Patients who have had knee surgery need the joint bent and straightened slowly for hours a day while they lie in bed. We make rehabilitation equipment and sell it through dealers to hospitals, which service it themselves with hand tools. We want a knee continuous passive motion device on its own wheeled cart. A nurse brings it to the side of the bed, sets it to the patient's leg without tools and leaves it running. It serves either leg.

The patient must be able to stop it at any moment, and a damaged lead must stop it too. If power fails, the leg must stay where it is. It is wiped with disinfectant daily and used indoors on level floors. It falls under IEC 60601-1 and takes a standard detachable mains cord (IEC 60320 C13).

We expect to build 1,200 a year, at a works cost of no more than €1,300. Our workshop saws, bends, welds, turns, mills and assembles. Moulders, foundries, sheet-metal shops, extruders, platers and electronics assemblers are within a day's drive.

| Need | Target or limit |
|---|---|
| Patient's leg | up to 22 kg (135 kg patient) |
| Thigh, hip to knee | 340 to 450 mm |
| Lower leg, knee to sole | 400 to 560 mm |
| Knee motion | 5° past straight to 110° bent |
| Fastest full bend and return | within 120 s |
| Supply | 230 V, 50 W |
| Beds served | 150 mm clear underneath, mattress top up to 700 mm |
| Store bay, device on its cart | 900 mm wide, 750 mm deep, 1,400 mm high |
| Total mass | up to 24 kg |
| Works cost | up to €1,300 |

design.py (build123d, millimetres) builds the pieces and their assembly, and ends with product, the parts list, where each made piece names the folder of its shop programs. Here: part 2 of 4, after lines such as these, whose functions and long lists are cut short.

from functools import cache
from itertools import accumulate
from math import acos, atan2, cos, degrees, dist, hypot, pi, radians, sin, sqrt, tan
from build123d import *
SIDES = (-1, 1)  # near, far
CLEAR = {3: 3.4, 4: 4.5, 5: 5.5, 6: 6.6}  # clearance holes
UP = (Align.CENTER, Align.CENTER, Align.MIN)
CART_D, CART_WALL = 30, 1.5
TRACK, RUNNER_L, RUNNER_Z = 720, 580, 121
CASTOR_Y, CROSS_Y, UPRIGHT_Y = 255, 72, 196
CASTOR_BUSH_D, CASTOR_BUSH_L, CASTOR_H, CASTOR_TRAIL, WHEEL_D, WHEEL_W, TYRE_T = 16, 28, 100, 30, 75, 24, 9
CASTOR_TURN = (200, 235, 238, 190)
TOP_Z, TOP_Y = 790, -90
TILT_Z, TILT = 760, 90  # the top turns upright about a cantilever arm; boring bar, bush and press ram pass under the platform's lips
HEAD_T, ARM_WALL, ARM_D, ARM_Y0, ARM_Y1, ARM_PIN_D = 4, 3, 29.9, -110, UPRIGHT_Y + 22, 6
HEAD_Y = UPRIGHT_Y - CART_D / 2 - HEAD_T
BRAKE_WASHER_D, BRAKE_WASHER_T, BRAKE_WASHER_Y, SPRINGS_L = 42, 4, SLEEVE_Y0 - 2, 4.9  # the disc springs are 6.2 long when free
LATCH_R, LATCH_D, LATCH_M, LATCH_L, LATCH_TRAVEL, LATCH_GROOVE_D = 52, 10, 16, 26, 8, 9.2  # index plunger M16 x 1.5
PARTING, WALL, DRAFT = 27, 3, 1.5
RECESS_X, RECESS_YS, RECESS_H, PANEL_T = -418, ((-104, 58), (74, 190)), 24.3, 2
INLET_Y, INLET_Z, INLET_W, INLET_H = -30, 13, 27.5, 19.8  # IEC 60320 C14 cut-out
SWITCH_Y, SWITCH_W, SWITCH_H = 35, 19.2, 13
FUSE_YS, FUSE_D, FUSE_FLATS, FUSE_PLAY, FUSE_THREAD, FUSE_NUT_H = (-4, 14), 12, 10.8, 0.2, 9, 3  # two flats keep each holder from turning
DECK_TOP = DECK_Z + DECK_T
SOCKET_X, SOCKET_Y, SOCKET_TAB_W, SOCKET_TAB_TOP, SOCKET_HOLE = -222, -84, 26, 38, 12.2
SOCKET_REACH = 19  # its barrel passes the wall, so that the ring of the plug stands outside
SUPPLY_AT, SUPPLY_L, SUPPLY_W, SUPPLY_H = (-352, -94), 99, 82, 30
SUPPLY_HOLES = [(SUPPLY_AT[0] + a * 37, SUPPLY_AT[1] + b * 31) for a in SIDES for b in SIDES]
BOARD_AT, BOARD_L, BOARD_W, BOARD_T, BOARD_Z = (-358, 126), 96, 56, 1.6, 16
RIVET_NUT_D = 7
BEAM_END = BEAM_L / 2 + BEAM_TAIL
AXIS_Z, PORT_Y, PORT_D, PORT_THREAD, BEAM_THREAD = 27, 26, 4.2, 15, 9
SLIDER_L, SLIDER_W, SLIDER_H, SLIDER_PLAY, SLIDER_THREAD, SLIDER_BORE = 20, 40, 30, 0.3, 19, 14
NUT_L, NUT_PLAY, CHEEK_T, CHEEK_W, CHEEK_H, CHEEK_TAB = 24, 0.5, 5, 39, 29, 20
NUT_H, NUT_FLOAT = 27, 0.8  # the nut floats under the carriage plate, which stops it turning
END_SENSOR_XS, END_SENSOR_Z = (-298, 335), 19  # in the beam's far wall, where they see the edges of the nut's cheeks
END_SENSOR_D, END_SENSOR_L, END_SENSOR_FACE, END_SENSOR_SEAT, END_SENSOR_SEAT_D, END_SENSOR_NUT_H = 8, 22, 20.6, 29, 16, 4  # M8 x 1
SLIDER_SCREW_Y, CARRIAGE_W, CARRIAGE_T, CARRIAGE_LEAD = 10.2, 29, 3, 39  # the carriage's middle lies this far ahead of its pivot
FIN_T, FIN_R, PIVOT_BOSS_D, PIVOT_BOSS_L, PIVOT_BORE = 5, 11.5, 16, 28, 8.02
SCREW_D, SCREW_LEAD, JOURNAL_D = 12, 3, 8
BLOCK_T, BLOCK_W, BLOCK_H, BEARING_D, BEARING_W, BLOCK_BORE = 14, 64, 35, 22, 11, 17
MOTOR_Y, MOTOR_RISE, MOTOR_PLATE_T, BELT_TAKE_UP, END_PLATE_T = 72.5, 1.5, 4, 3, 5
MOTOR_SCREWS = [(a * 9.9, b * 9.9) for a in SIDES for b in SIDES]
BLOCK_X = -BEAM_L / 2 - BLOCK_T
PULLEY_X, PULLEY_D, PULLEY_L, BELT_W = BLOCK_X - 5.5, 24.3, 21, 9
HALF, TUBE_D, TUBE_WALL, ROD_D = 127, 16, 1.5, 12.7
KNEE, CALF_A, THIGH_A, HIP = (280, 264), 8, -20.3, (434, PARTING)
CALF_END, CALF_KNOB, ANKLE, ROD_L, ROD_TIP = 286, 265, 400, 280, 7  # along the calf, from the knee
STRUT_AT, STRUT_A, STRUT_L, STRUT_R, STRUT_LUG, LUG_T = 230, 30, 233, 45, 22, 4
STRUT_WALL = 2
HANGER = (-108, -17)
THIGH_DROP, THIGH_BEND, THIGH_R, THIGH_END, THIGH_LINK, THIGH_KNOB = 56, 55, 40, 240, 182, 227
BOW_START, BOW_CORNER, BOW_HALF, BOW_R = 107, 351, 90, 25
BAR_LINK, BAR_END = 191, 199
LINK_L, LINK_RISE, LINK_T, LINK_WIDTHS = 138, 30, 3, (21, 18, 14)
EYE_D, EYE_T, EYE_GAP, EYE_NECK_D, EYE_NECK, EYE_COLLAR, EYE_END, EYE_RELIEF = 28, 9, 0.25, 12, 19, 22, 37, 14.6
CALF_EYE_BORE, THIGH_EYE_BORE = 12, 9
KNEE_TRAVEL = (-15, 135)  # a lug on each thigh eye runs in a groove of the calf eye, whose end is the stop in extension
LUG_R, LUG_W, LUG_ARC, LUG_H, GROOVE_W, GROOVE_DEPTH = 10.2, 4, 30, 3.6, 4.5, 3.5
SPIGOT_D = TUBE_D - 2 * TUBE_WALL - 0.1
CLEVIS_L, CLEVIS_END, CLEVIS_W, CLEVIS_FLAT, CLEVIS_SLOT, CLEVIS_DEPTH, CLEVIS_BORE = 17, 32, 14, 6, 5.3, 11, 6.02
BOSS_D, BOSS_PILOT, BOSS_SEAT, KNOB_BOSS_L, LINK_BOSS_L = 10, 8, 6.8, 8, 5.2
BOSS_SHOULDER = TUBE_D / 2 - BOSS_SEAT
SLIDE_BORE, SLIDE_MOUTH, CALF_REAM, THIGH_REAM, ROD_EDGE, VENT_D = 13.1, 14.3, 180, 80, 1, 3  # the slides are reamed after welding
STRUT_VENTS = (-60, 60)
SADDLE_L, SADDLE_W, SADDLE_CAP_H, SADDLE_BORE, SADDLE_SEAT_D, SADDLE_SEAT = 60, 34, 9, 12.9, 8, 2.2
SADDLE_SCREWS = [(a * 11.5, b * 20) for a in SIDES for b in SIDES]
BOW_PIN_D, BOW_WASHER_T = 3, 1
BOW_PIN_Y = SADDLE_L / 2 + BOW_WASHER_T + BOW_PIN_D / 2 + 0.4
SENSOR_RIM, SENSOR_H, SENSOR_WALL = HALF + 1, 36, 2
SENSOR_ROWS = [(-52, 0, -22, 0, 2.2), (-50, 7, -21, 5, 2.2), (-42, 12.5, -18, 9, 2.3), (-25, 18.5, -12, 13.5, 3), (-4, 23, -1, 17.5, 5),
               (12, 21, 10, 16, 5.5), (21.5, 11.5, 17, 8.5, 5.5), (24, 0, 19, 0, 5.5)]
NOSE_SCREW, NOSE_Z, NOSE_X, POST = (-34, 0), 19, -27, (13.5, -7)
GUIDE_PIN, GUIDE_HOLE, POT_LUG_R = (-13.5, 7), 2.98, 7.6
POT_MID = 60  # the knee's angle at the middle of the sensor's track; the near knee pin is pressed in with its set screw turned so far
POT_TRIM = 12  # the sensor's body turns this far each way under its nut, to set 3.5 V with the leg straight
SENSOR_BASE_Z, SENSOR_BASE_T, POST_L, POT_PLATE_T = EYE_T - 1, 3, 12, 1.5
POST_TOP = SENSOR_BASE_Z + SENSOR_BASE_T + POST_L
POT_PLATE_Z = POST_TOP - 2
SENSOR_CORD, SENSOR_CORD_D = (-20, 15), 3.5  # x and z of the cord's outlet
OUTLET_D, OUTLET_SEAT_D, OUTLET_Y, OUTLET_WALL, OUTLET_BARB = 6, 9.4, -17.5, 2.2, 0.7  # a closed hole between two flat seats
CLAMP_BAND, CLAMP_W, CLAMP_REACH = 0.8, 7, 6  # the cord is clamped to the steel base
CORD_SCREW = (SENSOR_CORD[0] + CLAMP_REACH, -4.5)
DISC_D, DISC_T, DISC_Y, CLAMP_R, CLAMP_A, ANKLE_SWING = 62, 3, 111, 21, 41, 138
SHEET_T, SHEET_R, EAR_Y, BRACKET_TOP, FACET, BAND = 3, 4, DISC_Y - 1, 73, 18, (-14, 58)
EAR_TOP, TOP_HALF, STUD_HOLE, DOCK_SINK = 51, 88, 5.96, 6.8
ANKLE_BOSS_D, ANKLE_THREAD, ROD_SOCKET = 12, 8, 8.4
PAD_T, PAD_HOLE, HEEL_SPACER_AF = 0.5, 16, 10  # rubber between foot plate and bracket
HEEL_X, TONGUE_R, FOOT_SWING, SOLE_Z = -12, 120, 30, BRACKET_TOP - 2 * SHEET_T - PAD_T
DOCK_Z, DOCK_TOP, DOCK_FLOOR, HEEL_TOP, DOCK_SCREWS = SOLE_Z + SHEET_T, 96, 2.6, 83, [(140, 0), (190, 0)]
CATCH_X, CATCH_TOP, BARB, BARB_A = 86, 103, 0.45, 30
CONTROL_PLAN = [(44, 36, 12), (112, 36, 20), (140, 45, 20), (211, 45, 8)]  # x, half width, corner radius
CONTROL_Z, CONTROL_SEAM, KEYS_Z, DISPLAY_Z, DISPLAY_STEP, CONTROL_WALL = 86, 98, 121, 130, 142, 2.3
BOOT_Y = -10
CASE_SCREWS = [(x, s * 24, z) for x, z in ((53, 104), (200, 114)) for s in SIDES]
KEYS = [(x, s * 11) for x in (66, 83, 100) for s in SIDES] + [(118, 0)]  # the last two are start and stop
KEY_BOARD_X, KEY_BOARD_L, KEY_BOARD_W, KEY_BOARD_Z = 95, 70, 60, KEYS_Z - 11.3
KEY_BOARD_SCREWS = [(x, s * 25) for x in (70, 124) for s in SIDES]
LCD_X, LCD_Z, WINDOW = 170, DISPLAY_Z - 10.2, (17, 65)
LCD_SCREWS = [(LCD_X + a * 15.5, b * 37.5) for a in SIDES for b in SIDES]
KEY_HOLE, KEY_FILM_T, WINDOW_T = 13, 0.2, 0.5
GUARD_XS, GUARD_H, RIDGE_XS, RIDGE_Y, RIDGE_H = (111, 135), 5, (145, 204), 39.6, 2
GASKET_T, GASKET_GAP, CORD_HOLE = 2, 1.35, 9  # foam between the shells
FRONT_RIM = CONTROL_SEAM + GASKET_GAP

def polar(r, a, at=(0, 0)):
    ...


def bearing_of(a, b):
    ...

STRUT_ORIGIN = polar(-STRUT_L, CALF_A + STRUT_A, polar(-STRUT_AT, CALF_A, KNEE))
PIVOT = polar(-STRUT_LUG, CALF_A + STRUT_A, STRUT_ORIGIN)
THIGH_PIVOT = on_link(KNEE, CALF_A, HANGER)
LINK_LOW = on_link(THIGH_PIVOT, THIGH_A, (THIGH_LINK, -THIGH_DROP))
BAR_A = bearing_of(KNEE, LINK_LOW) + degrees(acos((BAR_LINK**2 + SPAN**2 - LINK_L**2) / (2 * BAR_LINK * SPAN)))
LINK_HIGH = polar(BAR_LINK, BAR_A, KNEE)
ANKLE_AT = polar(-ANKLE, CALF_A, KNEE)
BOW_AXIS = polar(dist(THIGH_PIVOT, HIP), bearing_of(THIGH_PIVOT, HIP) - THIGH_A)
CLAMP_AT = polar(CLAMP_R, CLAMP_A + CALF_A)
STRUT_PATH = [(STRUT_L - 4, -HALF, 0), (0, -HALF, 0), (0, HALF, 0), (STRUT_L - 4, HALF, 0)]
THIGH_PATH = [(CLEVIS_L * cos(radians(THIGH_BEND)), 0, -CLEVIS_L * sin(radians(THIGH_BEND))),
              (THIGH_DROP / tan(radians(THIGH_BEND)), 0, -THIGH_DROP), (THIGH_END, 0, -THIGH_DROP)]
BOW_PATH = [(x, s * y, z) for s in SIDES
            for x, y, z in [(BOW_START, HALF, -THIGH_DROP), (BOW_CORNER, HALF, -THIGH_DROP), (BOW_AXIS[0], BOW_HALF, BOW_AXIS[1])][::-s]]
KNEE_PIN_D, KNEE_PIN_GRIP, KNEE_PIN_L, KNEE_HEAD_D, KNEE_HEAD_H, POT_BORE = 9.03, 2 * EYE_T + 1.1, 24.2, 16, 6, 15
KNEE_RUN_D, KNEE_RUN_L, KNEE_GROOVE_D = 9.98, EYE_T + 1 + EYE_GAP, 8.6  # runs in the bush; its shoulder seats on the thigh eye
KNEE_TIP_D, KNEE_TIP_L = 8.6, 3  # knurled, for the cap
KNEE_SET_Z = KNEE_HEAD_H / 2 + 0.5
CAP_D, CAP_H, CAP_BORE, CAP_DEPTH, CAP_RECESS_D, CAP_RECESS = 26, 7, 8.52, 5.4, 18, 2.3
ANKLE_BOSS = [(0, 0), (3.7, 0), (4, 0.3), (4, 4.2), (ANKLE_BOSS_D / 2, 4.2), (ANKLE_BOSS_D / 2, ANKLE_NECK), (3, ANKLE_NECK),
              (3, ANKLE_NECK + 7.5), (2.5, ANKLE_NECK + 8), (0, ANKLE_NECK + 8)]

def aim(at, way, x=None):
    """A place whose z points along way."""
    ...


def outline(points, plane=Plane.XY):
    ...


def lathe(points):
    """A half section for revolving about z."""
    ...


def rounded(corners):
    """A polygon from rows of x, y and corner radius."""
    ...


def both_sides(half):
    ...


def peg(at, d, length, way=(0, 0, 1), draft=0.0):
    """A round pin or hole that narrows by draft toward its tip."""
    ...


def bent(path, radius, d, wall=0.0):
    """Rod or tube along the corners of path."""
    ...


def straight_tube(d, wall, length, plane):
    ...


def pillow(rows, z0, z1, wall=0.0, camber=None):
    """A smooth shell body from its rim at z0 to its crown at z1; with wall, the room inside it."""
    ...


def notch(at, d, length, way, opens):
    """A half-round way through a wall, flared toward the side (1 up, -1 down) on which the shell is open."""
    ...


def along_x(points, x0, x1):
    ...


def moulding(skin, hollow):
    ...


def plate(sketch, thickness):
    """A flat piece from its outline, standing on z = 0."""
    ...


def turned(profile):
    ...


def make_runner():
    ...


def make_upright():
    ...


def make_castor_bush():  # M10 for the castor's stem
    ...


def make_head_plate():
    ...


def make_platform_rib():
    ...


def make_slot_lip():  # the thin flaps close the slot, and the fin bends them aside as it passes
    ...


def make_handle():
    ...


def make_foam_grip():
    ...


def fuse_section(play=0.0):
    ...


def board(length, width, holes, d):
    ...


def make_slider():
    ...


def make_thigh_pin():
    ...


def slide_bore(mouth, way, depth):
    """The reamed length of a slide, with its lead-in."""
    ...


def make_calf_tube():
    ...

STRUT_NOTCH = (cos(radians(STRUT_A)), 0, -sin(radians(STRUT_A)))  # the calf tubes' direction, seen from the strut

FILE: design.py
def make_strut():
    with BuildPart() as part:
        add(bent(STRUT_PATH, STRUT_R, TUBE_D, STRUT_WALL))
        add([peg(Vector(STRUT_L, s * HALF, 0) - Vector(STRUT_NOTCH) * 50, TUBE_D, 70, STRUT_NOTCH) for s in SIDES], mode=Mode.SUBTRACT)
        add([peg((0, y, 0), VENT_D, TUBE_D, (0, 0, -1)) for y in STRUT_VENTS], mode=Mode.SUBTRACT)  # for welding and the plating bath
    return part.part


def make_strut_lug():
    with BuildSketch() as sketch:
        Circle(TUBE_D / 2)
        Rectangle(STRUT_LUG - 6, TUBE_D, align=(Align.MIN, Align.CENTER))
        with Locations((STRUT_LUG, 0)):
            Circle(TUBE_D / 2, mode=Mode.SUBTRACT)
        Circle(PIVOT_BORE / 2, mode=Mode.SUBTRACT)
    return plate(sketch.sketch, LUG_T)


def make_hanger_lug():
    with BuildSketch() as sketch:
        Circle(TUBE_D / 2)
        Rectangle(TUBE_D, -HANGER[1] - TUBE_D / 2, align=(Align.CENTER, Align.MIN))
        Circle(4, mode=Mode.SUBTRACT)
    return plate(sketch.sketch, LUG_T)


def boss(thread, length):
    """Its pilot stands in the tube's wall, and its shoulder keeps it out of the bore."""
    r, pilot = BOSS_D / 2, BOSS_PILOT / 2
    return turned([(thread / 2, 0), (pilot, 0), (pilot, BOSS_SHOULDER), (r, BOSS_SHOULDER), (r, length - 0.3), (r - 0.3, length), (thread / 2, length)])


def make_knob_boss():
    return boss(6, KNOB_BOSS_L)


def make_link_boss():
    return boss(5, LINK_BOSS_L)


def knee_eye(bore):
    """Half of a lap hinge: a ball on a spigot, cut to a disc on the +y side."""
    r, neck = EYE_D / 2, EYE_NECK_D / 2
    with BuildPart() as part:
        with BuildSketch(Plane.XZ):
            with BuildLine():
                ThreePointArc((-r, 0), (0, r), (sqrt(r * r - neck * neck), neck))
                Polyline((sqrt(r * r - neck * neck), neck), (EYE_NECK - 2, neck), (EYE_NECK, TUBE_D / 2), (EYE_COLLAR, TUBE_D / 2), (EYE_COLLAR, SPIGOT_D / 2),
                         (EYE_END - 0.5, SPIGOT_D / 2), (EYE_END, SPIGOT_D / 2 - 0.5), (EYE_END, 0), (-r, 0))
            make_face()
        revolve(axis=Axis.X)
        add([peg((0, EYE_GAP, 0), 2 * EYE_RELIEF, EYE_D, (0, -1, 0)), peg((0, EYE_T, 0), EYE_D, EYE_D, (0, 1, 0)), peg((0, -1, 0), bore, EYE_D, (0, 1, 0))],
            mode=Mode.SUBTRACT)
    return part.part


GROOVE_SLACK = degrees((GROOVE_W - LUG_W) / 2 / LUG_R)
GROOVE_ARC = (KNEE_TRAVEL[0] - LUG_ARC / 2 + GROOVE_SLACK, KNEE_TRAVEL[1] + LUG_ARC / 2)  # from the neck, upward on the near side


def arc_slot(start, end, width):
    with BuildSketch() as sketch:
        SlotArc(Edge.make_circle(LUG_R, start_angle=start, end_angle=end), width)
    return sketch.face()


def lug_outline():
    return arc_slot(180 - LUG_ARC / 2, 180 + LUG_ARC / 2, LUG_W)


def make_calf_eye():
    groove = Plane.XZ.offset(-EYE_GAP) * arc_slot(*GROOVE_ARC, GROOVE_W)
    with BuildPart() as part:
        add(knee_eye(CALF_EYE_BORE))
        extrude(groove, amount=GROOVE_DEPTH, dir=(0, 1, 0), mode=Mode.SUBTRACT)
    return part.part


def make_far_calf_eye():
    with BuildPart() as part:
        add(make_calf_eye().mirror(Plane.XY))
    return part.part


def make_thigh_eye():
    lug = Plane.XZ.offset(-EYE_GAP) * lug_outline()
    with BuildPart() as part:
        add(knee_eye(THIGH_EYE_BORE))
        extrude(lug, amount=LUG_H, dir=(0, -1, 0))
    return part.part


KNEE_PIN = [(0, KNEE_HEAD_H - POT_BORE), (3.01, KNEE_HEAD_H - POT_BORE), (3.01, KNEE_HEAD_H), (KNEE_HEAD_D / 2 - 0.4, KNEE_HEAD_H), (KNEE_HEAD_D / 2, KNEE_HEAD_H - 0.4),
            (KNEE_HEAD_D / 2, 0), (KNEE_RUN_D / 2, 0), (KNEE_RUN_D / 2, -KNEE_RUN_L), (KNEE_PIN_D / 2, -KNEE_RUN_L), (KNEE_PIN_D / 2, -KNEE_PIN_GRIP),
            (KNEE_GROOVE_D / 2, -KNEE_PIN_GRIP), (KNEE_GROOVE_D / 2, -KNEE_PIN_GRIP - 1.1),
            (KNEE_PIN_D / 2, -KNEE_PIN_GRIP - 1.1), (KNEE_PIN_D / 2, KNEE_TIP_L - KNEE_PIN_L + 0.3), (KNEE_TIP_D / 2, KNEE_TIP_L - KNEE_PIN_L),
            (KNEE_TIP_D / 2, 0.4 - KNEE_PIN_L), (KNEE_TIP_D / 2 - 0.4, -KNEE_PIN_L), (0, -KNEE_PIN_L)]


def make_knee_pin():  # bored for the sensor's shaft
    with BuildPart() as part:
        revolve(lathe(KNEE_PIN), Axis.Z)
        add(peg((0, 0, KNEE_SET_Z), 3, KNEE_HEAD_D, (0, 1, 0)), mode=Mode.SUBTRACT)
    return part.part


KNEE_CAP = [(0, CAP_H), (CAP_D / 2 - 2, CAP_H), (CAP_D / 2, CAP_H - 2), (CAP_D / 2, 0), (CAP_RECESS_D / 2, 0), (CAP_RECESS_D / 2, CAP_RECESS),
            (CAP_BORE / 2, CAP_RECESS), (CAP_BORE / 2, CAP_DEPTH), (0, CAP_DEPTH)]


def make_knee_cap():
    return turned(KNEE_CAP)


def make_clevis():
    r = TUBE_D / 2
    with BuildPart() as part:
        with BuildSketch():
            with BuildLine():
                RadiusArc((-r, 0), (0, r), r)
                Polyline((0, r), (CLEVIS_L, r), (CLEVIS_L, SPIGOT_D / 2), (CLEVIS_END - 0.5, SPIGOT_D / 2), (CLEVIS_END, SPIGOT_D / 2 - 0.5), (CLEVIS_END, 0), (-r, 0))
            make_face()
        revolve(axis=Axis.X)
        Box(2 * CLEVIS_DEPTH, CLEVIS_SLOT, 2 * TUBE_D, mode=Mode.SUBTRACT)
        with GridLocations(0, CLEVIS_W + 4, 1, 2):
            Box(2 * CLEVIS_FLAT, 4, TUBE_D, mode=Mode.SUBTRACT)
        add(peg((0, -r, 0), CLEVIS_BORE, TUBE_D, (0, 1, 0)), mode=Mode.SUBTRACT)
    return part.part


def thigh_tube(side):
    with BuildPart() as part:
        add(bent(THIGH_PATH, THIGH_R, TUBE_D, TUBE_WALL))
        add([peg((x, 0, -THIGH_DROP), BOSS_PILOT + 0.1, TUBE_D, (0, side, 0)) for x in (THIGH_LINK, THIGH_KNOB)], mode=Mode.SUBTRACT)
        add(slide_bore(THIGH_PATH[-1], (-1, 0, 0), THIGH_REAM), mode=Mode.SUBTRACT)
    return part.part


def make_near_thigh_tube():
    return thigh_tube(-1)


def make_far_thigh_tube():
    with BuildPart() as part:
        add(make_near_thigh_tube().mirror(Plane.XZ))
    return part.part


def make_thigh_bar():
    with BuildPart() as part:
        add(straight_tube(TUBE_D, TUBE_WALL, BAR_END - EYE_COLLAR, Plane.YZ.offset(EYE_COLLAR)))
        add(peg((BAR_LINK, 0, 0), BOSS_PILOT + 0.1, TUBE_D, (0, -1, 0)), mode=Mode.SUBTRACT)
    return part.part


def make_curved_link():
    lean = 2 * degrees(atan2(2 * LINK_RISE, LINK_L))
    low, mid, high = (w / 2 for w in LINK_WIDTHS)
    end = (LINK_L, 0)
    with BuildSketch() as sketch:
        with BuildLine():
            ThreePointArc(polar(low, 90 + lean), (LINK_L / 2, LINK_RISE + mid), polar(high, 90 - lean, end))
            ThreePointArc(polar(high, 90 - lean, end), polar(high, -lean, end), polar(high, -90 - lean, end))
            ThreePointArc(polar(high, -90 - lean, end), (LINK_L / 2, LINK_RISE - mid), polar(low, lean - 90))
            ThreePointArc(polar(low, lean - 90), polar(low, lean + 180), polar(low, 90 + lean))
        make_face()
        with Locations((0, 0), end):
            Circle(4, mode=Mode.SUBTRACT)
    return plate(sketch.sketch, LINK_T)


def make_hip_bow():
    with BuildPart() as part:
        add(bent(BOW_PATH, BOW_R, ROD_D))
        chamfer(part.edges().filter_by(GeomType.CIRCLE).group_by(Axis.X)[0], ROD_EDGE / 2)
        add([peg((BOW_AXIS[0], s * BOW_PIN_Y, BOW_AXIS[1] - ROD_D), BOW_PIN_D, 2 * ROD_D) for s in SIDES], mode=Mode.SUBTRACT)
    return part.part


def saddle(height, sunk):
    """Half of the hip bearing; the bow's axis lies in its top face."""
    with BuildPart() as part:
        Box(SADDLE_W, SADDLE_L, height, align=(Align.CENTER, Align.CENTER, Align.MAX))
        add(peg((0, -SADDLE_L, 0), SADDLE_BORE, 2 * SADDLE_L, (0, 1, 0)), mode=Mode.SUBTRACT)
        with Locations(Plane((0, 0, -height), x_dir=(1, 0, 0), z_dir=(0, 0, -1))), Locations(SADDLE_SCREWS):
            CounterBoreHole(CLEAR[4] / 2, SADDLE_SEAT_D / 2, SADDLE_SEAT) if sunk else Hole(CLEAR[4] / 2)
    return part.part


def make_hip_saddle():
    return saddle(HIP[1] - DECK_TOP, False)


def make_hip_cap():
    return saddle(SADDLE_CAP_H, True)


# ======== Knee sensor
def make_sensor_base():
    with BuildSketch() as sketch:
        Circle(19)
        add(rounded([(-40, -4.5, 3), (-9, -16, 0), (-9, 16, 0), (-40, 4.5, 3)]))
        Circle(9.5, mode=Mode.SUBTRACT)
        with Locations(NOSE_SCREW, POST, CORD_SCREW):
            Circle(1.5, mode=Mode.SUBTRACT)
        with Locations(GUIDE_PIN):
            Circle(GUIDE_HOLE / 2, mode=Mode.SUBTRACT)
    return plate(sketch.sketch, SENSOR_BASE_T)


def make_sensor_bridge():  # the potentiometer floats on its shaft; this arm and its slot only keep it from turning
    with BuildSketch() as sketch:
        Circle(10.5)
        SlotCenterPoint(Vector(GUIDE_PIN) / 2, GUIDE_PIN, 8)
        Circle(3.6, mode=Mode.SUBTRACT)
        SlotArc(Edge.make_circle(POT_LUG_R, start_angle=180 - POT_TRIM, end_angle=180 + POT_TRIM), 2.2, mode=Mode.SUBTRACT)
        with Locations(GUIDE_PIN):
            SlotCenterToCenter(1.6, 3.15, rotation=bearing_of((0, 0), GUIDE_PIN), mode=Mode.SUBTRACT)
    return plate(sketch.sketch, POT_PLATE_T)


@cache
def sensor_cover_shapes():
    w, seat, base = SENSOR_WALL, POST_TOP, SENSOR_BASE_Z + SENSOR_BASE_T

    def step(down):
        corners = [(-70, NOSE_Z - down, 0), (NOSE_X + down / 2, NOSE_Z - down, 4 + down), (NOSE_X + 12 + 1.1 * down, SENSOR_H + 2, 0), (-70, SENSOR_H + 2, 0)]
        return Solid.extrude(Plane.XZ.offset(30) * rounded(corners), (0, 60, 0))

    skin = pillow(SENSOR_ROWS, 0, SENSOR_H).cut(step(0), peg((*POST, seat + w), 6.4, 14, draft=-1), peg((*NOSE_SCREW, base + w), 6.4, 8, draft=-1))
    room = pillow(SENSOR_ROWS, 0, SENSOR_H, w).cut(step(w), peg((*POST, seat), 10, 16, draft=-1), peg((*NOSE_SCREW, base), 10, 8, draft=-1))
    swing = extrude(outline([(0, 0, -1), (*polar(45, 45), -1), (*polar(55, -40), -1), (*polar(55, -110), -1), (*polar(45, -152), -1)]),
                    amount=SENSOR_BASE_Z + 0.8, dir=(0, 0, 1), taper=3)  # the thigh bar swings here
    (x, z), y = SENSOR_CORD, OUTLET_Y + OUTLET_WALL - 10 * tan(radians(1))
    pad = extrude(outline([(x - 4, y, z - 10), (x - 4, -30, z - 10), (x + 4, -30, z - 10), (x + 4, y, z - 10)]), amount=35, dir=(0, 0, 1), taper=-1)  # the barb of the cord's guard bears here
    holes = [peg((*POST, seat - 1), CLEAR[3], w + 2), peg((*NOSE_SCREW, base - 1), CLEAR[3], w + 2)]
    return skin, room.cut(pad).fuse(swing, peg((-60, 0, -1), TUBE_D + 0.8, 26, (1, 0, 0)), *holes)


def sensor_outlet(reach=10):
    """The hole and the outer seat of the cord's guard."""
    r, seat = OUTLET_D / 2, OUTLET_SEAT_D / 2
    steps = [(0, -OUTLET_WALL - 1), (r, -OUTLET_WALL - 1), (r, 0), (seat, 0), (seat + reach * tan(radians(2)), reach), (0, reach)]
    return aim((SENSOR_CORD[0], OUTLET_Y, SENSOR_CORD[1]), (0, -1, 0)) * turned(steps)


def make_sensor_cover():
    skin, hollow = sensor_cover_shapes()
    return moulding(skin, [hollow, sensor_outlet()])


# ======== Foot support
def make_calf_rod():
    with BuildPart() as part:
        with BuildSketch(Plane.YZ.offset(-ROD_TIP)):
            Circle(ROD_D / 2)
        extrude(amount=ROD_L)
        chamfer(part.edges().filter_by(GeomType.CIRCLE), ROD_EDGE)
        add(aim((0, -ROD_D / 2, 0), (0, 1, 0)) * turned([(0, 0), (3.05, 0), (3.05, ROD_SOCKET), (0, ROD_SOCKET + 1.8)]), mode=Mode.SUBTRACT)
    return part.part


def make_ankle_boss():
    with BuildPart() as part:
        revolve(lathe(ANKLE_BOSS), Axis.Z)
        add([peg((0, 0, 0), 5, ANKLE_THREAD), peg((0, 0, 0), 4.2, ANKLE_THREAD + 3)], mode=Mode.SUBTRACT)
    return part.part


def make_ankle_disc():
    slack = degrees(0.3 / CLAMP_R)
    with BuildSketch() as sketch:
        Circle(DISC_D / 2)
        Circle(6.1, mode=Mode.SUBTRACT)
        SlotArc(Edge.make_circle(CLAMP_R, start_angle=CLAMP_A + slack, end_angle=CLAMP_A + ANKLE_SWING - slack), CLEAR[6], mode=Mode.SUBTRACT)
    return plate(sketch.sketch, DISC_T)


def make_friction_washer():
    with BuildSketch() as sketch:
        Circle(DISC_D / 2 - 2)
        Circle(4.2, mode=Mode.SUBTRACT)
        with Locations((CLAMP_R, 0)):
            Circle(CLEAR[6] / 2, mode=Mode.SUBTRACT)
    return plate(sketch.sketch, DISC_Y - EAR_Y)


def ear_outline():
    r = DISC_D / 2
    top = [(x, EAR_TOP) for x in BAND]
    touch = [polar(r, bearing_of((0, 0), p) + s * degrees(acos(r / hypot(*p)))) for p, s in zip(top, (1, -1))]
    with BuildSketch() as sketch:
        with BuildLine():
            Polyline(touch[0], *top, touch[1])
            ThreePointArc(touch[1], (0, -r), touch[0])
        make_face()
        Circle(4.1, mode=Mode.SUBTRACT)
        with Locations(CLAMP_AT):
            Circle(3, mode=Mode.SUBTRACT)
    return sketch.face()


def bracket_top_outline():
    tip = polar(TONGUE_R, 23, (HEEL_X, 0))
    with BuildSketch() as sketch:
        with BuildLine():
            ThreePointArc((BAND[0], -TOP_HALF), (HEEL_X - 20, 0), (BAND[0], TOP_HALF))
            ThreePointArc(tip, (HEEL_X + TONGUE_R, 0), (tip[0], -tip[1]))
            for s in SIDES:
                Line((BAND[0], s * TOP_HALF), (BAND[1], s * TOP_HALF))
                RadiusArc((BAND[1], s * TOP_HALF), (tip[0], s * tip[1]), -s * 44)
        make_face()
        with Locations((HEEL_X, 0)):
            Circle(3.1, mode=Mode.SUBTRACT)
    return sketch.face()


def make_foot_bracket():
    t, r, k = SHEET_T, SHEET_R, SHEET_T * tan(pi / 8)
    bend = [(TOP_HALF, BRACKET_TOP, 0), (EAR_Y - FACET, BRACKET_TOP, r + t), (EAR_Y, BRACKET_TOP - FACET, r + t), (EAR_Y, EAR_TOP, 0),
            (EAR_Y - t, EAR_TOP, 0), (EAR_Y - t, BRACKET_TOP - FACET - k, r), (EAR_Y - FACET - k, BRACKET_TOP - t, r), (TOP_HALF, BRACKET_TOP - t, 0)]
    with BuildPart() as part:
        extrude(Plane.YZ.offset(BAND[0]) * rounded(bend), amount=BAND[1] - BAND[0], dir=(1, 0, 0))
        extrude(Plane.XZ.offset(-EAR_Y) * ear_outline(), amount=t, dir=(0, -1, 0))
        mirror(about=Plane.XZ)
        extrude(Plane.XY.offset(BRACKET_TOP) * bracket_top_outline(), amount=t, dir=(0, 0, -1))
    return part.part


def foot_plate_outline():
    return rounded(both_sides([(-30, 31, 28), (215, 56, 150), (292, 40, 38)]))


def make_foot_plate():
    with BuildPart() as part:
        extrude(foot_plate_outline(), amount=SHEET_T)
        with Locations((HEEL_X, 0)):
            Hole(STUD_HOLE / 2)  # clinch stud
        with Locations(-Plane.XY), Locations(DOCK_SCREWS):
            CounterSinkHole(CLEAR[3] / 2, DOCK_SINK / 2, counter_sink_angle=90)
    return part.part

def make_friction_pad():
    with BuildSketch() as sketch:
        add(rounded(both_sides([(-28.5, 28, 26), (70, 38, 10)])))
        with Locations((HEEL_X, 0)):
            Circle(PAD_HOLE / 2, mode=Mode.SUBTRACT)
    return plate(sketch.sketch, PAD_T)


def control_plan(grow, z):
    """The hand control's outline, grown all round, at height z."""
    face = rounded(both_sides(CONTROL_PLAN))
    return Plane.XY.offset(z) * (Face(face.outer_wire().offset_2d(grow)) if grow else face)


def drafted(face, height, draft):
    """A prism from a level face, up or down, that narrows by draft."""
    rim = face.outer_wire()
    tip = rim.offset_2d(-abs(height) * tan(radians(draft)), kind=Kind.INTERSECTION)
    return Solid.make_loft([rim, tip.moved(Location((0, 0, height)))], ruled=True)


@cache
def dock_shapes():
    floor, step, side = DOCK_Z + DOCK_FLOOR, BRACKET_TOP + 0.3, CONTROL_PLAN[0][1]
    heel = Plane.XY.offset(DOCK_Z) * rounded(both_sides([(HEEL_X - 19, 24, 23), (56, 38, 2)]))
    heel_room = Plane.XY.offset(HEEL_TOP + 1) * rounded(both_sides([(HEEL_X - 16, 21.4, 20), (40.5, 32.5, 2)]))
    nose = CONTROL_SEAM + 1
    barb = [(side + 1.5, nose - (1.5 + BARB) / tan(radians(BARB_A))), (side - BARB, nose), (side - BARB + 0.1, nose + 0.5), (side + 1.5, CONTROL_SEAM + 4.8)]
    barbs = [along_x([(s * y, z) for y, z in barb], CATCH_X - 5, CATCH_X + 5) for s in SIDES]
    with BuildPart() as skin:
        add([drafted(control_plan(3.9, DOCK_Z), CATCH_TOP + 1 - DOCK_Z, 1), drafted(heel, HEEL_TOP - DOCK_Z, 1)])
        add(drafted(control_plan(0.8, CATCH_TOP + 2), floor - CATCH_TOP - 2, 1) - peg((HEEL_X, 0, DOCK_Z), 2 * (TONGUE_R + 4), step + DOCK_FLOOR - DOCK_Z, draft=3), mode=Mode.SUBTRACT)
        add(drafted(heel_room, step + DOCK_FLOOR - HEEL_TOP - 1, 3), mode=Mode.SUBTRACT)
        with BuildSketch(Plane.XZ):  # all above the rim but the two catches
            with Locations((0, DOCK_TOP)):
                Rectangle(500, 20, align=(Align.CENTER, Align.MIN))
            with Locations((CATCH_X, CATCH_TOP - 20)):
                Circle(20, mode=Mode.SUBTRACT)
        extrude(amount=60, both=True, mode=Mode.SUBTRACT)
        add(notch((CONTROL_PLAN[0][0] - 8, BOOT_Y, CONTROL_SEAM), 17, 12, (1, 0, 0), 1), mode=Mode.SUBTRACT)
        add(barbs)
        for x in (66, 125, 178):  # ribs on which the control lies
            add(drafted(Plane.XY.offset(floor + 2 * (x < 112) - 0.5) * rounded(both_sides([(x - 1.1, 26, 0), (x + 1.1, 26, 0)])), CONTROL_Z - floor - 2 * (x < 112) + 0.5, 1))
    blades = [Solid.make_loft([Wire.make_polygon([(CATCH_X + a * w, s * y, z) for a, y in ((-1, y0), (1, y0), (1, y1), (-1, y1))])
                               for w, y0, y1, z in ((7.6, side - 5.6, side + 1.3, DOCK_Z - 1), (6, side - 4, side + 0.9, nose))], ruled=True).cut(*barbs)
              for s in SIDES]
    socket = outline([polar((HEEL_SPACER_AF + 0.4) / sqrt(3), 60 * k, (HEEL_X, 0)) for k in range(6)], Plane.XY.offset(DOCK_Z))  # turns the spacer, and so the knob, with the plate
    holes = [drafted(socket, 8, 0.5)] + [peg((x, y, DOCK_Z - 1), CLEAR[3], DOCK_FLOOR + 2) for x, y in DOCK_SCREWS]
    return skin.part, Compound([peg((HEEL_X, 0, DOCK_Z - 1), 2 * (TONGUE_R + 1), step - DOCK_Z + 1, draft=3).fuse(*blades, holes[0]), *holes[1:]])


def make_dock():
    return moulding(*dock_shapes())


@cache
def control_back_shapes():
    w, depth = CONTROL_WALL, CONTROL_SEAM - CONTROL_Z
    with BuildPart() as skin:
        add(drafted(control_plan(0, CONTROL_SEAM), -depth, 2))
        fillet(skin.edges().group_by(Axis.Z)[0], 3)
        add([peg((x, y, CONTROL_Z + 1), 10.6, z - CONTROL_Z - 1, draft=1) for x, y, z in CASE_SCREWS])
        add([peg((x, y, CONTROL_Z - 1), 7, z - CONTROL_Z + 1 - w, draft=1) for x, y, z in CASE_SCREWS], mode=Mode.SUBTRACT)
    with BuildPart() as room:
        add(drafted(control_plan(-w, CONTROL_SEAM + 1), w - depth - 1, 2))
        fillet(room.edges().group_by(Axis.Z)[0], 1)
        add([peg((x, y, CONTROL_Z + 1), 10.6, z - CONTROL_Z - 1, draft=1) for x, y, z in CASE_SCREWS], mode=Mode.SUBTRACT)
        add(notch((CONTROL_PLAN[0][0] - 3, BOOT_Y, CONTROL_SEAM), CORD_HOLE, 6.5, (1, 0, 0), 1))
        add([peg((x, y, z - w - 1), 3.3, w + 2) for x, y, z in CASE_SCREWS])
    return skin.part, room.part


def make_control_back():
    return moulding(*control_back_shapes())


def control_front_body(inset):
    """The front shell, low over the keys and high over the display; with inset, the room in it."""
    low, x = FRONT_RIM - bool(inset), DISPLAY_STEP + inset
    with BuildPart() as body:
        add(drafted(control_plan(-1 - inset, low), DISPLAY_Z - inset - low, 2))
        fillet(body.edges().group_by(Axis.Z)[-1], 3.5 - inset)
        extrude(outline([(0, KEYS_Z - inset), (x - 5, KEYS_Z - inset), (x + 1, DISPLAY_Z + 2 - inset), (0, DISPLAY_Z + 2 - inset)], Plane.XZ), amount=60, both=True, mode=Mode.SUBTRACT)
    return body.part


def ridge(xs, y, width, z, height):
    return drafted(Plane.XY.offset(z) * rounded([(x, y + s * width / 2, 0.9) for x, s in zip((*xs, *xs[::-1]), (-1, -1, 1, 1))]), height, 3)


@cache
def control_front_shapes():
    w = CONTROL_WALL
    with BuildPart() as skin:
        add(control_front_body(0))
        for s in SIDES:  # arched guards beside the stop key, and a ridge on each side of the display
            add(ridge(GUARD_XS, s * 13.3, 2.6, KEYS_Z - 0.5, GUARD_H + 1) & peg((sum(GUARD_XS) / 2, -20, KEYS_Z + GUARD_H - 20), 40, 40, (0, 1, 0)))
            add(ridge(RIDGE_XS, s * RIDGE_Y, 2.2, DISPLAY_Z - 1, RIDGE_H + 1))
    seats = ([(*seat, 6.6, 2.4) for seat in CASE_SCREWS] + [(x, y, KEY_BOARD_Z + BOARD_T, 5.2, 1.8) for x, y in KEY_BOARD_SCREWS]
             + [(x, y, LCD_Z, 4.8, 1.8) for x, y in LCD_SCREWS])
    bosses = [peg((x, y, DISPLAY_Z), d, DISPLAY_Z - z, (0, 0, -1), 0.6) - peg((x, y, z - 1), pilot, DISPLAY_Z - z + 2, draft=0.5) for x, y, z, d, pilot in seats]
    with BuildPart() as room:
        add(control_front_body(w))
        add(bosses, mode=Mode.SUBTRACT)
        add(notch((CONTROL_PLAN[0][0] - 3, BOOT_Y, CONTROL_SEAM), CORD_HOLE, 7.5, (1, 0, 0), -1))
        add([peg((x, y, KEYS_Z - w - 1), KEY_HOLE, w + 2, draft=3) for x, y in KEYS])
        add(drafted(Plane.XY.offset(DISPLAY_Z - w - 1) * rounded(both_sides([(LCD_X + s * WINDOW[0] / 2, WINDOW[1] / 2, 1.5) for s in SIDES])), w + 2, 3))
    return skin.part, room.part


def make_control_front():
    return moulding(*control_front_shapes())


def make_control_gasket():  # its ends butt on the guard of the cord
    with BuildSketch() as sketch:
        add(control_plan(-1, 0))
        add(control_plan(-1.5 - CONTROL_WALL, 0), mode=Mode.SUBTRACT)
        with Locations((CONTROL_PLAN[0][0], BOOT_Y)):
            Rectangle(12, CORD_HOLE, mode=Mode.SUBTRACT)
    return plate(sketch.sketch, GASKET_T)


def make_key_film():
    return plate(rounded(both_sides([(54, 27, 6), (GUARD_XS[0] - 1, 27, 3), (GUARD_XS[0] - 1, 11, 1), (130, 11, 4)])), KEY_FILM_T)


def make_display_window():
    return plate(rounded(both_sides([(LCD_X - 22, 38, 4), (LCD_X + 28, 38, 4)])), WINDOW_T)


def make_key_board():
    return board(KEY_BOARD_L, KEY_BOARD_W, [(x - KEY_BOARD_X, y) for x, y in KEY_BOARD_SCREWS], 2.7)


# ======== Bought parts
def socketed(profile, across, top, depth):
    """A turned fastener with a hexagon socket."""
    with BuildPart() as part:
        revolve(lathe(profile), Axis.Z)
        with BuildSketch(Plane.XY.offset(top)):
            RegularPolygon(across / 2, 6, major_radius=False)
        extrude(amount=-depth, mode=Mode.SUBTRACT)
    return part.part


def shank(d, length):
    return [(0, -length), (0.39 * d, -length), (d / 2, 0.11 * d - length)]


def button_screw(d, length):  # ISO 7380
    r, k = {3: 2.85, 4: 3.8, 5: 4.75, 6: 5.25}[d], 0.55 * d
    return socketed(shank(d, length) + [(d / 2, 0), (r, 0), (r, 0.15 * k), (0.88 * r, 0.48 * k), (0.68 * r, 0.8 * k), (0.45 * r, k), (0, k)], {3: 2, 4: 2.5, 5: 3, 6: 4}[d], k, 0.6 * k)


def cap_screw(length):  # ISO 4762 M5
    return socketed(shank(5, length) + [(2.5, 0), (4.25, 0), (4.25, 5), (0, 5)], 4, 5, 2.5)


def sunk_screw(d, length):  # ISO 10642
    return socketed(shank(d, length) + [(d / 2, -0.62 * d), (1.12 * d, 0), (0, 0)], (d + 1) / 2, 0, 0.37 * d)


def set_screw(d, length):  # ISO 4026
    return socketed(shank(d, length) + [(d / 2, 0), (0, 0)], d / 2, 0, d / 2)


def tapping_screw(d, length):
    r, k = 0.95 * d, 0.83 * d
    with BuildPart() as part:
        revolve(lathe([(0, -length), (0.1 * d, -length), (d / 2, 0.8 * d - length), (d / 2, 0), (r, 0), (r, 0.55 * k), (0.65 * r, k), (0, k)]), Axis.Z)
        with Locations((0, 0, k)):
            Box(d, 0.2 * d, k, mode=Mode.SUBTRACT)
            Box(0.2 * d, d, k, mode=Mode.SUBTRACT)
    return part.part


def ring(bore, d, length):
    return turned([(bore / 2, 0), (d / 2, 0), (d / 2, length), (bore / 2, length)])


def clinched(bore, hole, d, height):
    """A self-clinching nut; its shank, from z = 0 down, lies in the sheet."""
    return turned([(bore / 2, -0.9), (hole / 2, -0.9), (hole / 2, 0), (d / 2, 0), (d / 2, height), (bore / 2, height)])


def clinch_stud(d, length):
    return turned([(0, 0), (d / 2, 0), (d / 2, length - 0.1 * d), (0.4 * d, length), (0, length)])


def flanged_bush(bore, d, length, flange, t):
    """Its flange stands on z = 0, its barrel points down."""
    r = bore / 2 + 0.04
    return turned([(r, t - length), (d / 2, t - length), (d / 2, 0), (flange / 2, 0), (flange / 2, t), (r, t)])


def hexagon(across, height, bore):
    with BuildSketch() as sketch:
        RegularPolygon(across / 2, 6, major_radius=False)
        Circle(bore / 2, mode=Mode.SUBTRACT)
    return plate(sketch.sketch, height)


def clip(groove, d, t):
    with BuildSketch() as sketch:
        Circle(d / 2)
        Circle(groove / 2, mode=Mode.SUBTRACT)
        Polygon((0, 0), polar(d, -35), polar(d, 35), align=None, mode=Mode.SUBTRACT)
    return plate(sketch.sketch, t)


def tube_plug(d, wall, head, depth):
    r = d / 2 - wall + 0.045
    return turned([(0, head), (d / 2 - 1.5, head), (d / 2, head - 1.5), (d / 2, 0), (r, 0), (r, 1 - depth), (r - 1, -depth), (r - 2, -depth), (r - 2, 0), (0, 0)])


def lobed_knob(stud):
    """Its hub stands on z = 0; with no stud it has an M6 bush."""
    with BuildPart() as part:
        revolve(lathe([(0, 0), (6, 0), (7, 5), (14.5, 5), (16, 6.5), (16, 14.5), (14, 16.5), (5, 17), (2, 17), (2, 16.5), (0, 16.5)]), Axis.Z)
        with PolarLocations(19.6, 8):
            Cylinder(5.5, 40, mode=Mode.SUBTRACT)
        add(peg((0, 0, 0), 6, stud, (0, 0, -1))) if stud else add(peg((0, 0, 0), 6, 13), mode=Mode.SUBTRACT)
    return part.part


def ribbed(d0, d1, z0, z1, ribs):
    """The outline of a tapered, ribbed bend guard."""
    pitch, points = (z1 - z0) / ribs, []
    for k in range(ribs):
        r, z = (d0 + (d1 - d0) * k / (ribs - 1)) / 2, z0 + k * pitch
        points += [(0.72 * r, z), (0.72 * r, z + 0.4 * pitch), (r, z + 0.4 * pitch), (r, z + pitch)]
    return points


def cord_guard(cord, neck, neck_l, d0, d1, length, ribs):
    """A moulded bend guard; its neck, from z = 0 down, lies in a wall."""
    inner = [(cord / 2, -neck_l - 2), (neck / 2 + 1.7, -neck_l - 2), (neck / 2 + 1.7, -neck_l), (neck / 2, -neck_l), (neck / 2, 0), (d0 / 2, 0), (d0 / 2, 4)]
    return turned(inner + ribbed(d0, d1, 4, length, ribs) + [(cord / 2, length)])


def make_sensor_cord_guard():
    """A bend guard that is pushed into a round hole, until its barb springs out behind the wall."""
    bore, neck, flange, grip = SENSOR_CORD_D / 2, OUTLET_D / 2 - 0.05, OUTLET_SEAT_D - 0.4, OUTLET_WALL + 0.1
    barb = [(bore, -grip - 2.5), (neck - 0.4, -grip - 2.5), (OUTLET_D / 2 + OUTLET_BARB, -grip - 0.4), (OUTLET_D / 2 + OUTLET_BARB, -grip), (neck, -grip)]
    return turned(barb + [(neck, 0), (flange / 2, 0), (flange / 2, 6)] + ribbed(flange, 6.5, 6, 20, 3) + [(bore, 20)])


def make_cord_clamp():  # as closed on the cord
    r, t = SENSOR_CORD_D / 2, CLAMP_BAND
    with BuildPart() as part:
        with BuildSketch(Plane.XZ):
            with Locations((-CLAMP_REACH, 0)):
                Rectangle(CLAMP_REACH + CLAMP_W / 2, 2 * t, align=(Align.MIN, Align.MIN))
            with Locations((-CLAMP_REACH, r + t)):
                Circle(r + t)
                Circle(r, mode=Mode.SUBTRACT)
        extrude(amount=CLAMP_W / 2, both=True)
        Hole(CLEAR[3] / 2)
    return part.part


def make_castor_head():
    return turned([(0, -16), (6, -16), (6, -10), (20, -10), (20, -7), (17, -3), (9, -2), (9, 0), (5, 0), (5, 25), (0, 25)])


def castor_fork(brake):
    axle = (CASTOR_TRAIL, WHEEL_D / 2 - CASTOR_H)
    cheek = rounded([(-15, -17, 0), (-10, -44, 30), (axle[0] + 2, axle[1] - 13, 7), (axle[0] + 12, axle[1] + 4, 7), (30, -26, 20), (15, -17, 0)])
    with BuildPart() as part:
        revolve(lathe([(6.05, -16), (6.05, -10.05), (21, -10.05), (21, -15), (19, -20), (0, -20), (0, -16.05), (6.05, -16.05)][1:]), Axis.Z)
        for s in SIDES:
            extrude(Plane.XZ.offset(s * (WHEEL_W / 2 + 1)) * cheek, amount=2.5, dir=(0, -s, 0))
            add(peg((axle[0], s * (WHEEL_W / 2 + 3), axle[1]), 11, 4, (0, s, 0)))
        add(peg((axle[0], -WHEEL_W / 2 - 2, axle[1]), 8, WHEEL_W + 4, (0, 1, 0)))
        if brake:
            pedal = [(12, -14), (34, -16), (54, -25), (64, -34), (79, -29), (79, -32), (63, -38), (52, -28.5), (33, -20), (12, -19)]
            extrude(outline(pedal, Plane.XZ), amount=WHEEL_W / 2 + 3.5, both=True)
    return part.part


def wheel_part(half):
    return turned(half + [(x, -z) for x, z in reversed(half)])


def make_castor_wheel():
    w, r = WHEEL_W / 2, WHEEL_D / 2 - TYRE_T
    return wheel_part([(4.05, w + 0.9), (8, w + 0.9), (10, w - 5), (r - 3, w - 5), (r - 2, w), (r, w)])


def make_castor_tyre():
    w, r = WHEEL_W / 2, WHEEL_D / 2
    return wheel_part([(r - TYRE_T, w), (r - 3, w), (r - 0.8, w - 2), (r, w - 6)])


def make_plunger_body():
    r = LATCH_D / 2 + 0.025
    with BuildPart() as part:
        add([hexagon(19, 8, 2 * r), turned([(r, -LATCH_L), (LATCH_M / 2, -LATCH_L), (LATCH_M / 2, 0), (r, 0)])])
    return part.part


def make_plunger_pin():  # under load the head plate's edge lies in its groove, so that it can't be pulled
    r, groove, tip = LATCH_D / 2 - 0.02, LATCH_GROOVE_D / 2, -LATCH_L - LATCH_TRAVEL
    return turned([(0, tip), (r - 0.8, tip), (r, tip + 0.8), (r, tip + 3), (groove, tip + 3), (groove, -LATCH_L - 0.2), (r, -LATCH_L - 0.2),
                   (r, 8), (9.5, 8), (9.5, 18), (15.5, 25), (15.5, 31), (11, 37), (0, 37)])


def make_disc_springs():  # four in series, as set
    step = SPRINGS_L / 4
    bore = [(5.1, 0), (5.1, step - 0.12), (9.4, step), (5.1, step + 0.12), (5.1, 3 * step - 0.12), (9.4, 3 * step), (5.1, 3 * step + 0.12), (5.1, SPRINGS_L)]
    rim = [(6, SPRINGS_L), (10, SPRINGS_L - 0.12), (10, 2 * step + 0.12), (5.7, 2 * step), (10, 2 * step - 0.12), (10, 0.12), (6, 0)]
    return turned(bore + rim)


def make_rivet_nut():
    r = RIVET_NUT_D / 2 + 0.02
    return turned([(2.8, -1), (5, -1), (5, 0), (r, 0), (r, 9.8), (2.5, 9.8), (2.5, 4.3), (2.8, 4.3)])


def make_cable_clip():
    with BuildPart() as part:
        extrude(outline([(-8.5, 0), (8.5, 0), (8.5, 7.2), (-7, 7.2), (-7, 3), (-5.8, 3), (-5.8, 6), (7.3, 6), (7.3, 1), (-8.5, 1)], Plane.XZ), amount=8, both=True)
    return part.part


def make_gear_motor():
    with BuildPart() as part:
        revolve(lathe([(0, -100), (10, -100), (10, -90), (17.9, -90), (17.9, -33), (18, -33), (18, 0), (11, 0), (11, 2.5), (4.03, 2.5), (4.03, -10), (0, -10)]), Axis.Z)
        add([peg((x, y, 0), 3, 7, (0, 0, -1)) for x, y in MOTOR_SCREWS], mode=Mode.SUBTRACT)
        with Locations((0, 12, -92), (0, -12, -92)):
            Box(2.8, 0.5, 4)
    return part.part


def make_motor_shaft():
    with BuildPart() as part:
        add(peg((0, 0, -9.95), JOURNAL_D, 29.95))
        with Locations((4, 0, 12.5)):
            Box(2, 8, 15, mode=Mode.SUBTRACT)
    return part.part


SCREW_TAIL = BLOCK_X - PULLEY_X + PULLEY_L  # from the bearing's outer face to the lock nut


def make_lead_screw():  # Tr12 x 3 with machined ends, from the bearing's outer face
    far, r = BEAM_END - BLOCK_X, JOURNAL_D / 2
    with BuildPart() as part:
        revolve(lathe([(0, -SCREW_TAIL - 11), (r, -SCREW_TAIL - 11), (r, BEARING_W), (SCREW_D / 2, BEARING_W), (SCREW_D / 2, far - 2.5), (r, far - 2.5), (r, far + 7), (0, far + 7)]), Axis.Z)
        with Locations((4, 0, BLOCK_X - PULLEY_X - 14.5)):
            Box(2, 8, 7, mode=Mode.SUBTRACT)
    return part.part


def make_screw_nut():
    with BuildPart() as part:
        with Locations((0, 0, (SLIDER_H - NUT_H) / 2 - NUT_FLOAT)):
            Box(NUT_L, SLIDER_H, NUT_H)
        add(peg((-NUT_L, 0, 0), SCREW_D + 0.1, 2 * NUT_L, (1, 0, 0)), mode=Mode.SUBTRACT)
    return part.part


def make_pulley():
    r = PULLEY_D / 2
    with BuildPart() as part:
        revolve(lathe([(4, 0), (10, 0), (10, 8), (14, 8), (14, 9), (r, 9), (r, PULLEY_L - 1), (14, PULLEY_L - 1), (14, PULLEY_L), (4, PULLEY_L)]), Axis.Z)
        add(peg((0, 0, 3.5), 4, 11, (1, 0, 0)), mode=Mode.SUBTRACT)
    return part.part


def make_belt():
    with BuildSketch() as sketch:
        SlotCenterPoint((-MOTOR_Y / 2, MOTOR_RISE / 2), (0, 0), PULLEY_D + 3.4)
        SlotCenterPoint((-MOTOR_Y / 2, MOTOR_RISE / 2), (0, 0), PULLEY_D, mode=Mode.SUBTRACT)
    return plate(sketch.sketch, BELT_W)


def make_supply():
    with BuildPart() as part:
        Box(SUPPLY_L, SUPPLY_W, SUPPLY_H, align=UP)
        with Locations((-SUPPLY_L / 2, 0, 10)):
            Box(34, SUPPLY_W - 2, SUPPLY_H, align=UP, mode=Mode.SUBTRACT)
        with Locations((8 - SUPPLY_L / 2, 0, 10)):
            Box(12, 48, 12, align=UP)
        add([peg((x - SUPPLY_AT[0], y - SUPPLY_AT[1], 0), 3, 3.5) for x, y in SUPPLY_HOLES], mode=Mode.SUBTRACT)
        with Locations((8, 0, SUPPLY_H)), GridLocations(12, 12, 5, 5):
            Cylinder(3, 2, mode=Mode.SUBTRACT)
    return part.part


def panel_part(w, h, flange, depth, tabs):
    """The body of a snap-in part; its flange stands on z = 0."""
    with BuildPart() as part:
        Box(w + flange, h + flange, 2, align=UP)
        with Locations((0, 0, -depth)):
            Box(w - 0.2, h - 0.2, depth, align=UP)
        for s in SIDES:
            extrude(outline([(s * (w / 2 - 0.2), -8), (s * (w / 2 + 0.5), -PANEL_T - 0.9), (s * (w / 2 - 0.2), -PANEL_T - 0.9)], Plane.XZ), amount=2.5, both=True)
        with Locations([(x, y, -depth - 4) for x, y in tabs]):
            Box(0.8, 4.8, 8)
    return part.part


def make_inlet():
    with BuildPart() as part:
        add(panel_part(INLET_W, INLET_H, 2.7, 17, [(-7, -2), (7, -2), (0, 3)]))
        extrude(outline([(-12, -8, 2), (12, -8, 2), (12, 3, 2), (7, 8, 2), (-7, 8, 2), (-12, 3, 2)]), amount=16, dir=(0, 0, -1), mode=Mode.SUBTRACT)
        with Locations((-7, -2, -8), (7, -2, -8), (0, 2, -8)):
            Box(2, 4, 13)
    return part.part


def make_mains_switch():
    with BuildPart() as part:
        add(panel_part(SWITCH_W, SWITCH_H, 2, 12, [(x, y) for x in (-4, 4) for y in (-3.2, 3.2)]))
        extrude(outline([(-8, 2), (8, 2), (8, 5), (0, 3), (-8, 2.6)], Plane.XZ), amount=5, both=True)
    return part.part


def make_fuse_holder():
    with BuildPart() as part:
        revolve(lathe([(0, -30), (2, -30), (2, -24), (5.3, -24), (5.3, 0), (7.5, 0), (7.5, 2), (5, 2), (5, 6), (0, 6)]), Axis.Z)
        extrude(fuse_section(), amount=FUSE_THREAD, dir=(0, 0, -1))
    return part.part


def make_control_socket():
    tip = SOCKET_REACH + 12
    return turned([(0, -9), (4, -9), (4, -2), (7.5, -2), (7.5, 0), (6, 0), (6, tip), (4.8, tip), (4.8, tip - 9), (0, tip - 9)])


def make_control_plug():
    return turned([(0, 3), (4.7, 3), (4.7, 12), (6, 12), (6, 6.5), (7.5, 6.5), (7.5, 18), (6.5, 18), (6.5, 48)] + ribbed(12, 9, 48, 78, 5) + [(2.25, 78), (2.25, 40), (0, 40)])


def make_potentiometer():
    with BuildPart() as part:
        revolve(lathe([(0, -8.5), (8.25, -8.5), (8.25, 0), (3.5, 0), (3.5, 6.5), (3.03, 6.5), (3.03, -3), (0, -3)]), Axis.Z)
        add(peg((POT_LUG_R, 0, -2), 2, 2 + POT_PLATE_T))  # locating lug
        with Locations((0, -10, -2)):
            Box(13, 6, 1.2)
        with Locations([(x, -14.5, -2) for x in (-5, 0, 5)]):
            Box(2, 4, 0.4)
    return part.part


def make_sensor_shaft():
    with BuildPart() as part:
        add(peg((0, 0, -2.95), 6, 22.95))
        with Locations((0, 3, 14)):
            Box(6, 3, 12, mode=Mode.SUBTRACT)
    return part.part


def make_post():
    with BuildPart() as part:
        add([hexagon(5.5, POST_L, 3), peg((0, 0, -SENSOR_BASE_T), 3, SENSOR_BASE_T + 3)])
    return part.part


def make_display():
    with BuildPart() as part:
        with Locations((0, 0, -BOARD_T)):
            Box(36, 80, BOARD_T, align=UP)
        add([peg((x - LCD_X, y, -BOARD_T), 2.5, BOARD_T) for x, y in LCD_SCREWS], mode=Mode.SUBTRACT)
        Box(24.3, 71.3, 7.6, align=UP)
    return part.part


# ======== Places
def link(at, angle=0.0, y=0.0):
    """A place in the machine whose x rises by angle."""
    return MACHINE * Pos(at[0], y, at[1]) * Rot(0, -angle, 0)


def sideways(x, y, z, side):
    """A place whose z points to the near (-1) or far (1) side."""
    return aim((x, y, z), (0, side, 0), (1, 0, 0))


def sheet(y):
    """A place for a flat piece drawn in side view, whose far face lies at y."""
    return Pos(0, y, 0) * Rot(90, 0, 0)


def spot(place, x=0.0, y=0.0, z=0.0):
    return [round(v, 4) for v in (place * Pos(x, y, z)).position]


def heading(place, x=0.0, y=0.0, z=0.0):
    return [round(v, 6) for v in ((place * Pos(x, y, z)).position - place.position).normalized()]


MACHINE = Pos(0, TOP_Y, TOP_Z)
HUB = Pos(0, 0, TILT_Z)
CASTORS = [Pos(a * TRACK / 2, b * CASTOR_Y, CASTOR_H) for b in SIDES for a in SIDES]
FORKS = [place * Rot(0, 0, angle) for place, angle in zip(CASTORS, CASTOR_TURN)]
WHEELS = [place * sideways(CASTOR_TRAIL, 0, WHEEL_D / 2 - CASTOR_H, 1) for place in FORKS]
UPRIGHTS = [Pos(s * TRACK / 2, UPRIGHT_Y, RUNNER_Z) * Rot(0, 0, 90 + 90 * s) for s in SIDES]
PLUNGER = HUB * sideways(0, HEAD_Y - 0.6 - LATCH_L, -LATCH_R, -1)
BRAKE = HUB * sideways(0, BRAKE_WASHER_Y, 0, -1)
CARRIAGE = MACHINE * Pos(PIVOT[0] + CARRIAGE_LEAD, 0, AXIS_Z)
DRIVE = MACHINE * aim((BLOCK_X, 0, AXIS_Z), (-1, 0, 0), (0, -1, 0))  # on the bearing block's outer face
MOTOR = MACHINE * aim((BLOCK_X, MOTOR_Y, AXIS_Z + MOTOR_RISE), (-1, 0, 0), (0, 0, 1))
PULLEYS = [MACHINE * aim((PULLEY_X, y, AXIS_Z + z), (-1, 0, 0), (0, 0, 1)) for y, z in ((0, 0), (MOTOR_Y, MOTOR_RISE))]
TAIL = MACHINE * aim((BEAM_END, 0, AXIS_Z), (1, 0, 0), (0, 1, 0))
PANEL = MACHINE * aim((RECESS_X, 0, INLET_Z), (-1, 0, 0), (0, -1, 0))
END_SENSORS = [MACHINE * sideways(x, END_SENSOR_FACE, END_SENSOR_Z, 1) for x in END_SENSOR_XS]
SOCKET = MACHINE * aim((SOCKET_X, SOCKET_Y, PARTING), (1, 0, 0))
CALF, BAR, THIGH = link(KNEE, CALF_A), link(KNEE, BAR_A), link(THIGH_PIVOT, THIGH_A)
STRUT, STRUT_PIVOT = link(STRUT_ORIGIN, CALF_A + STRUT_A), link(PIVOT, CALF_A + STRUT_A)
ROD, FOOT = link(ANKLE_AT, CALF_A), link(ANKLE_AT)
CLEVIS = THIGH * Rot(0, THIGH_BEND, 0)
LINK = link(LINK_LOW, bearing_of(LINK_LOW, LINK_HIGH))
SENSOR = CALF * sheet(-SENSOR_RIM)
KNEE_PINS = [BAR * sideways(0, s * (HALF + EYE_T + 1), 0, s) * Rot(0, 0, turn) for s, turn in zip(SIDES, (POT_MID, 0))]
POT = SENSOR * Pos(0, 0, POT_PLATE_Z + POT_PLATE_T) * Rot(0, 180, 0)
LINK_Y = HALF + BOSS_SEAT + LINK_BOSS_L
LINK_PIVOTS = [(LINK * Pos(x, 0, 0), s) for x in (0, LINK_L) for s in SIDES]
FLIP = Rot(180, 0, 0)


# ======== Cords
def coil(spine, d, pitch):
    """Points and headings of a cord wound round a smooth line, four to a turn."""
    line = Edge.make_spline([Vector(p) for p in spine])
    count, across, points = round(4 * line.length / pitch), Vector(0, 1, 0), []
    for k in range(count + 1):
        along = line.tangent_at(k / count)
        across = (across - along * across.dot(along)).normalized()
        out = across.rotate(Axis((0, 0, 0), along), 90 * k)
        points.append((tuple(line.position_at(k / count) + out * d / 2), tuple(along.cross(out) * pi * d + along * pitch)))
    return points


def run(body, place, *points):
    """Points of a cable on one body, each with its heading."""
    return [[body, spot(place, *p), heading(place, *way)] for p, way in points]


def wire(d, finish, *points):
    return {"d": d, "finish": finish, "through": run("base", MACHINE, *points)}


def names(piece, *numbers):
    return [f"{piece}-{n}" for n in numbers]


def every(piece, count):
    return names(piece, *range(1, count + 1))


def made(material, finish, *pieces):
    return {p: {"folder": p.lower().replace(" ", "_"), "material": material, "finish": finish} for p in pieces}


def bought(name, material, finish, grams, *threads):
    """threads: male or not, diameter, pitch, from, to."""
    listed = [{"male": m, "d": d, "pitch": p, "from": list(a), "to": list(b)} for m, d, p, a, b in threads]
    return {"bought": name, "material": material, "finish": finish, "grams": grams, **({"threads": listed} if listed else {})}


def on_z(male, d, pitch, z0, z1):
    return male, d, pitch, (0, 0, z0), (0, 0, z1)


def put(copies, way=None, travel=60):
    return {"put": [copies] if isinstance(copies, str) else copies, **({"from": list(way), "travel": travel} if way else {})}


def group(name, *steps):
    return {"group": name, "steps": list(steps)}


def hinge(name, on, moves, place, **more):
    return {"name": name, "type": "hinge", "on": on, "moves": moves, "at": spot(place), "axis": [0, -1, 0], **more}


if __name__ == "__main__":
    runner, upright, castor_bush, head_plate, rib = make_runner(), make_upright(), make_castor_bush(), make_head_plate(), make_platform_rib()
    castor_head, fork, brake_fork, wheel = make_castor_head(), castor_fork(False), castor_fork(True), make_castor_wheel()
    tyre, cart_plug, arm_bush = make_castor_tyre(), tube_plug(CART_D, CART_WALL, 3, 14), flanged_bush(30, 34, 26, 42, 2)
    lip, handle, grip, slider, pulley = make_slot_lip(), make_handle(), make_foam_grip(), make_slider(), make_pulley()
    calf_tube, strut_lug, hanger_lug, thigh_eye = make_calf_tube(), make_strut_lug(), make_hanger_lug(), make_thigh_eye()
    knob_boss, link_boss, knee_pin, knee_cap, clevis = make_knob_boss(), make_link_boss(), make_knee_pin(), make_knee_cap(), make_clevis()
    thigh_bar, curved_link, thigh_pin = make_thigh_bar(), make_curved_link(), make_thigh_pin()
    calf_rod, ankle_boss, disc, friction_washer = make_calf_rod(), make_ankle_boss(), make_ankle_disc(), make_friction_washer()
    bush_6, bush_8, bush_10 = flanged_bush(6, 8, 4, 12, 1), flanged_bush(8, 10, 5.5, 15, 1), flanged_bush(10, 12, 7, 18, 1)
    stud_knob, nut_knob, bar_plug, arm_plug = lobed_knob(16), lobed_knob(0), tube_plug(TUBE_D, TUBE_WALL, 2.5, 10), tube_plug(CART_D, ARM_WALL, 3, 10)
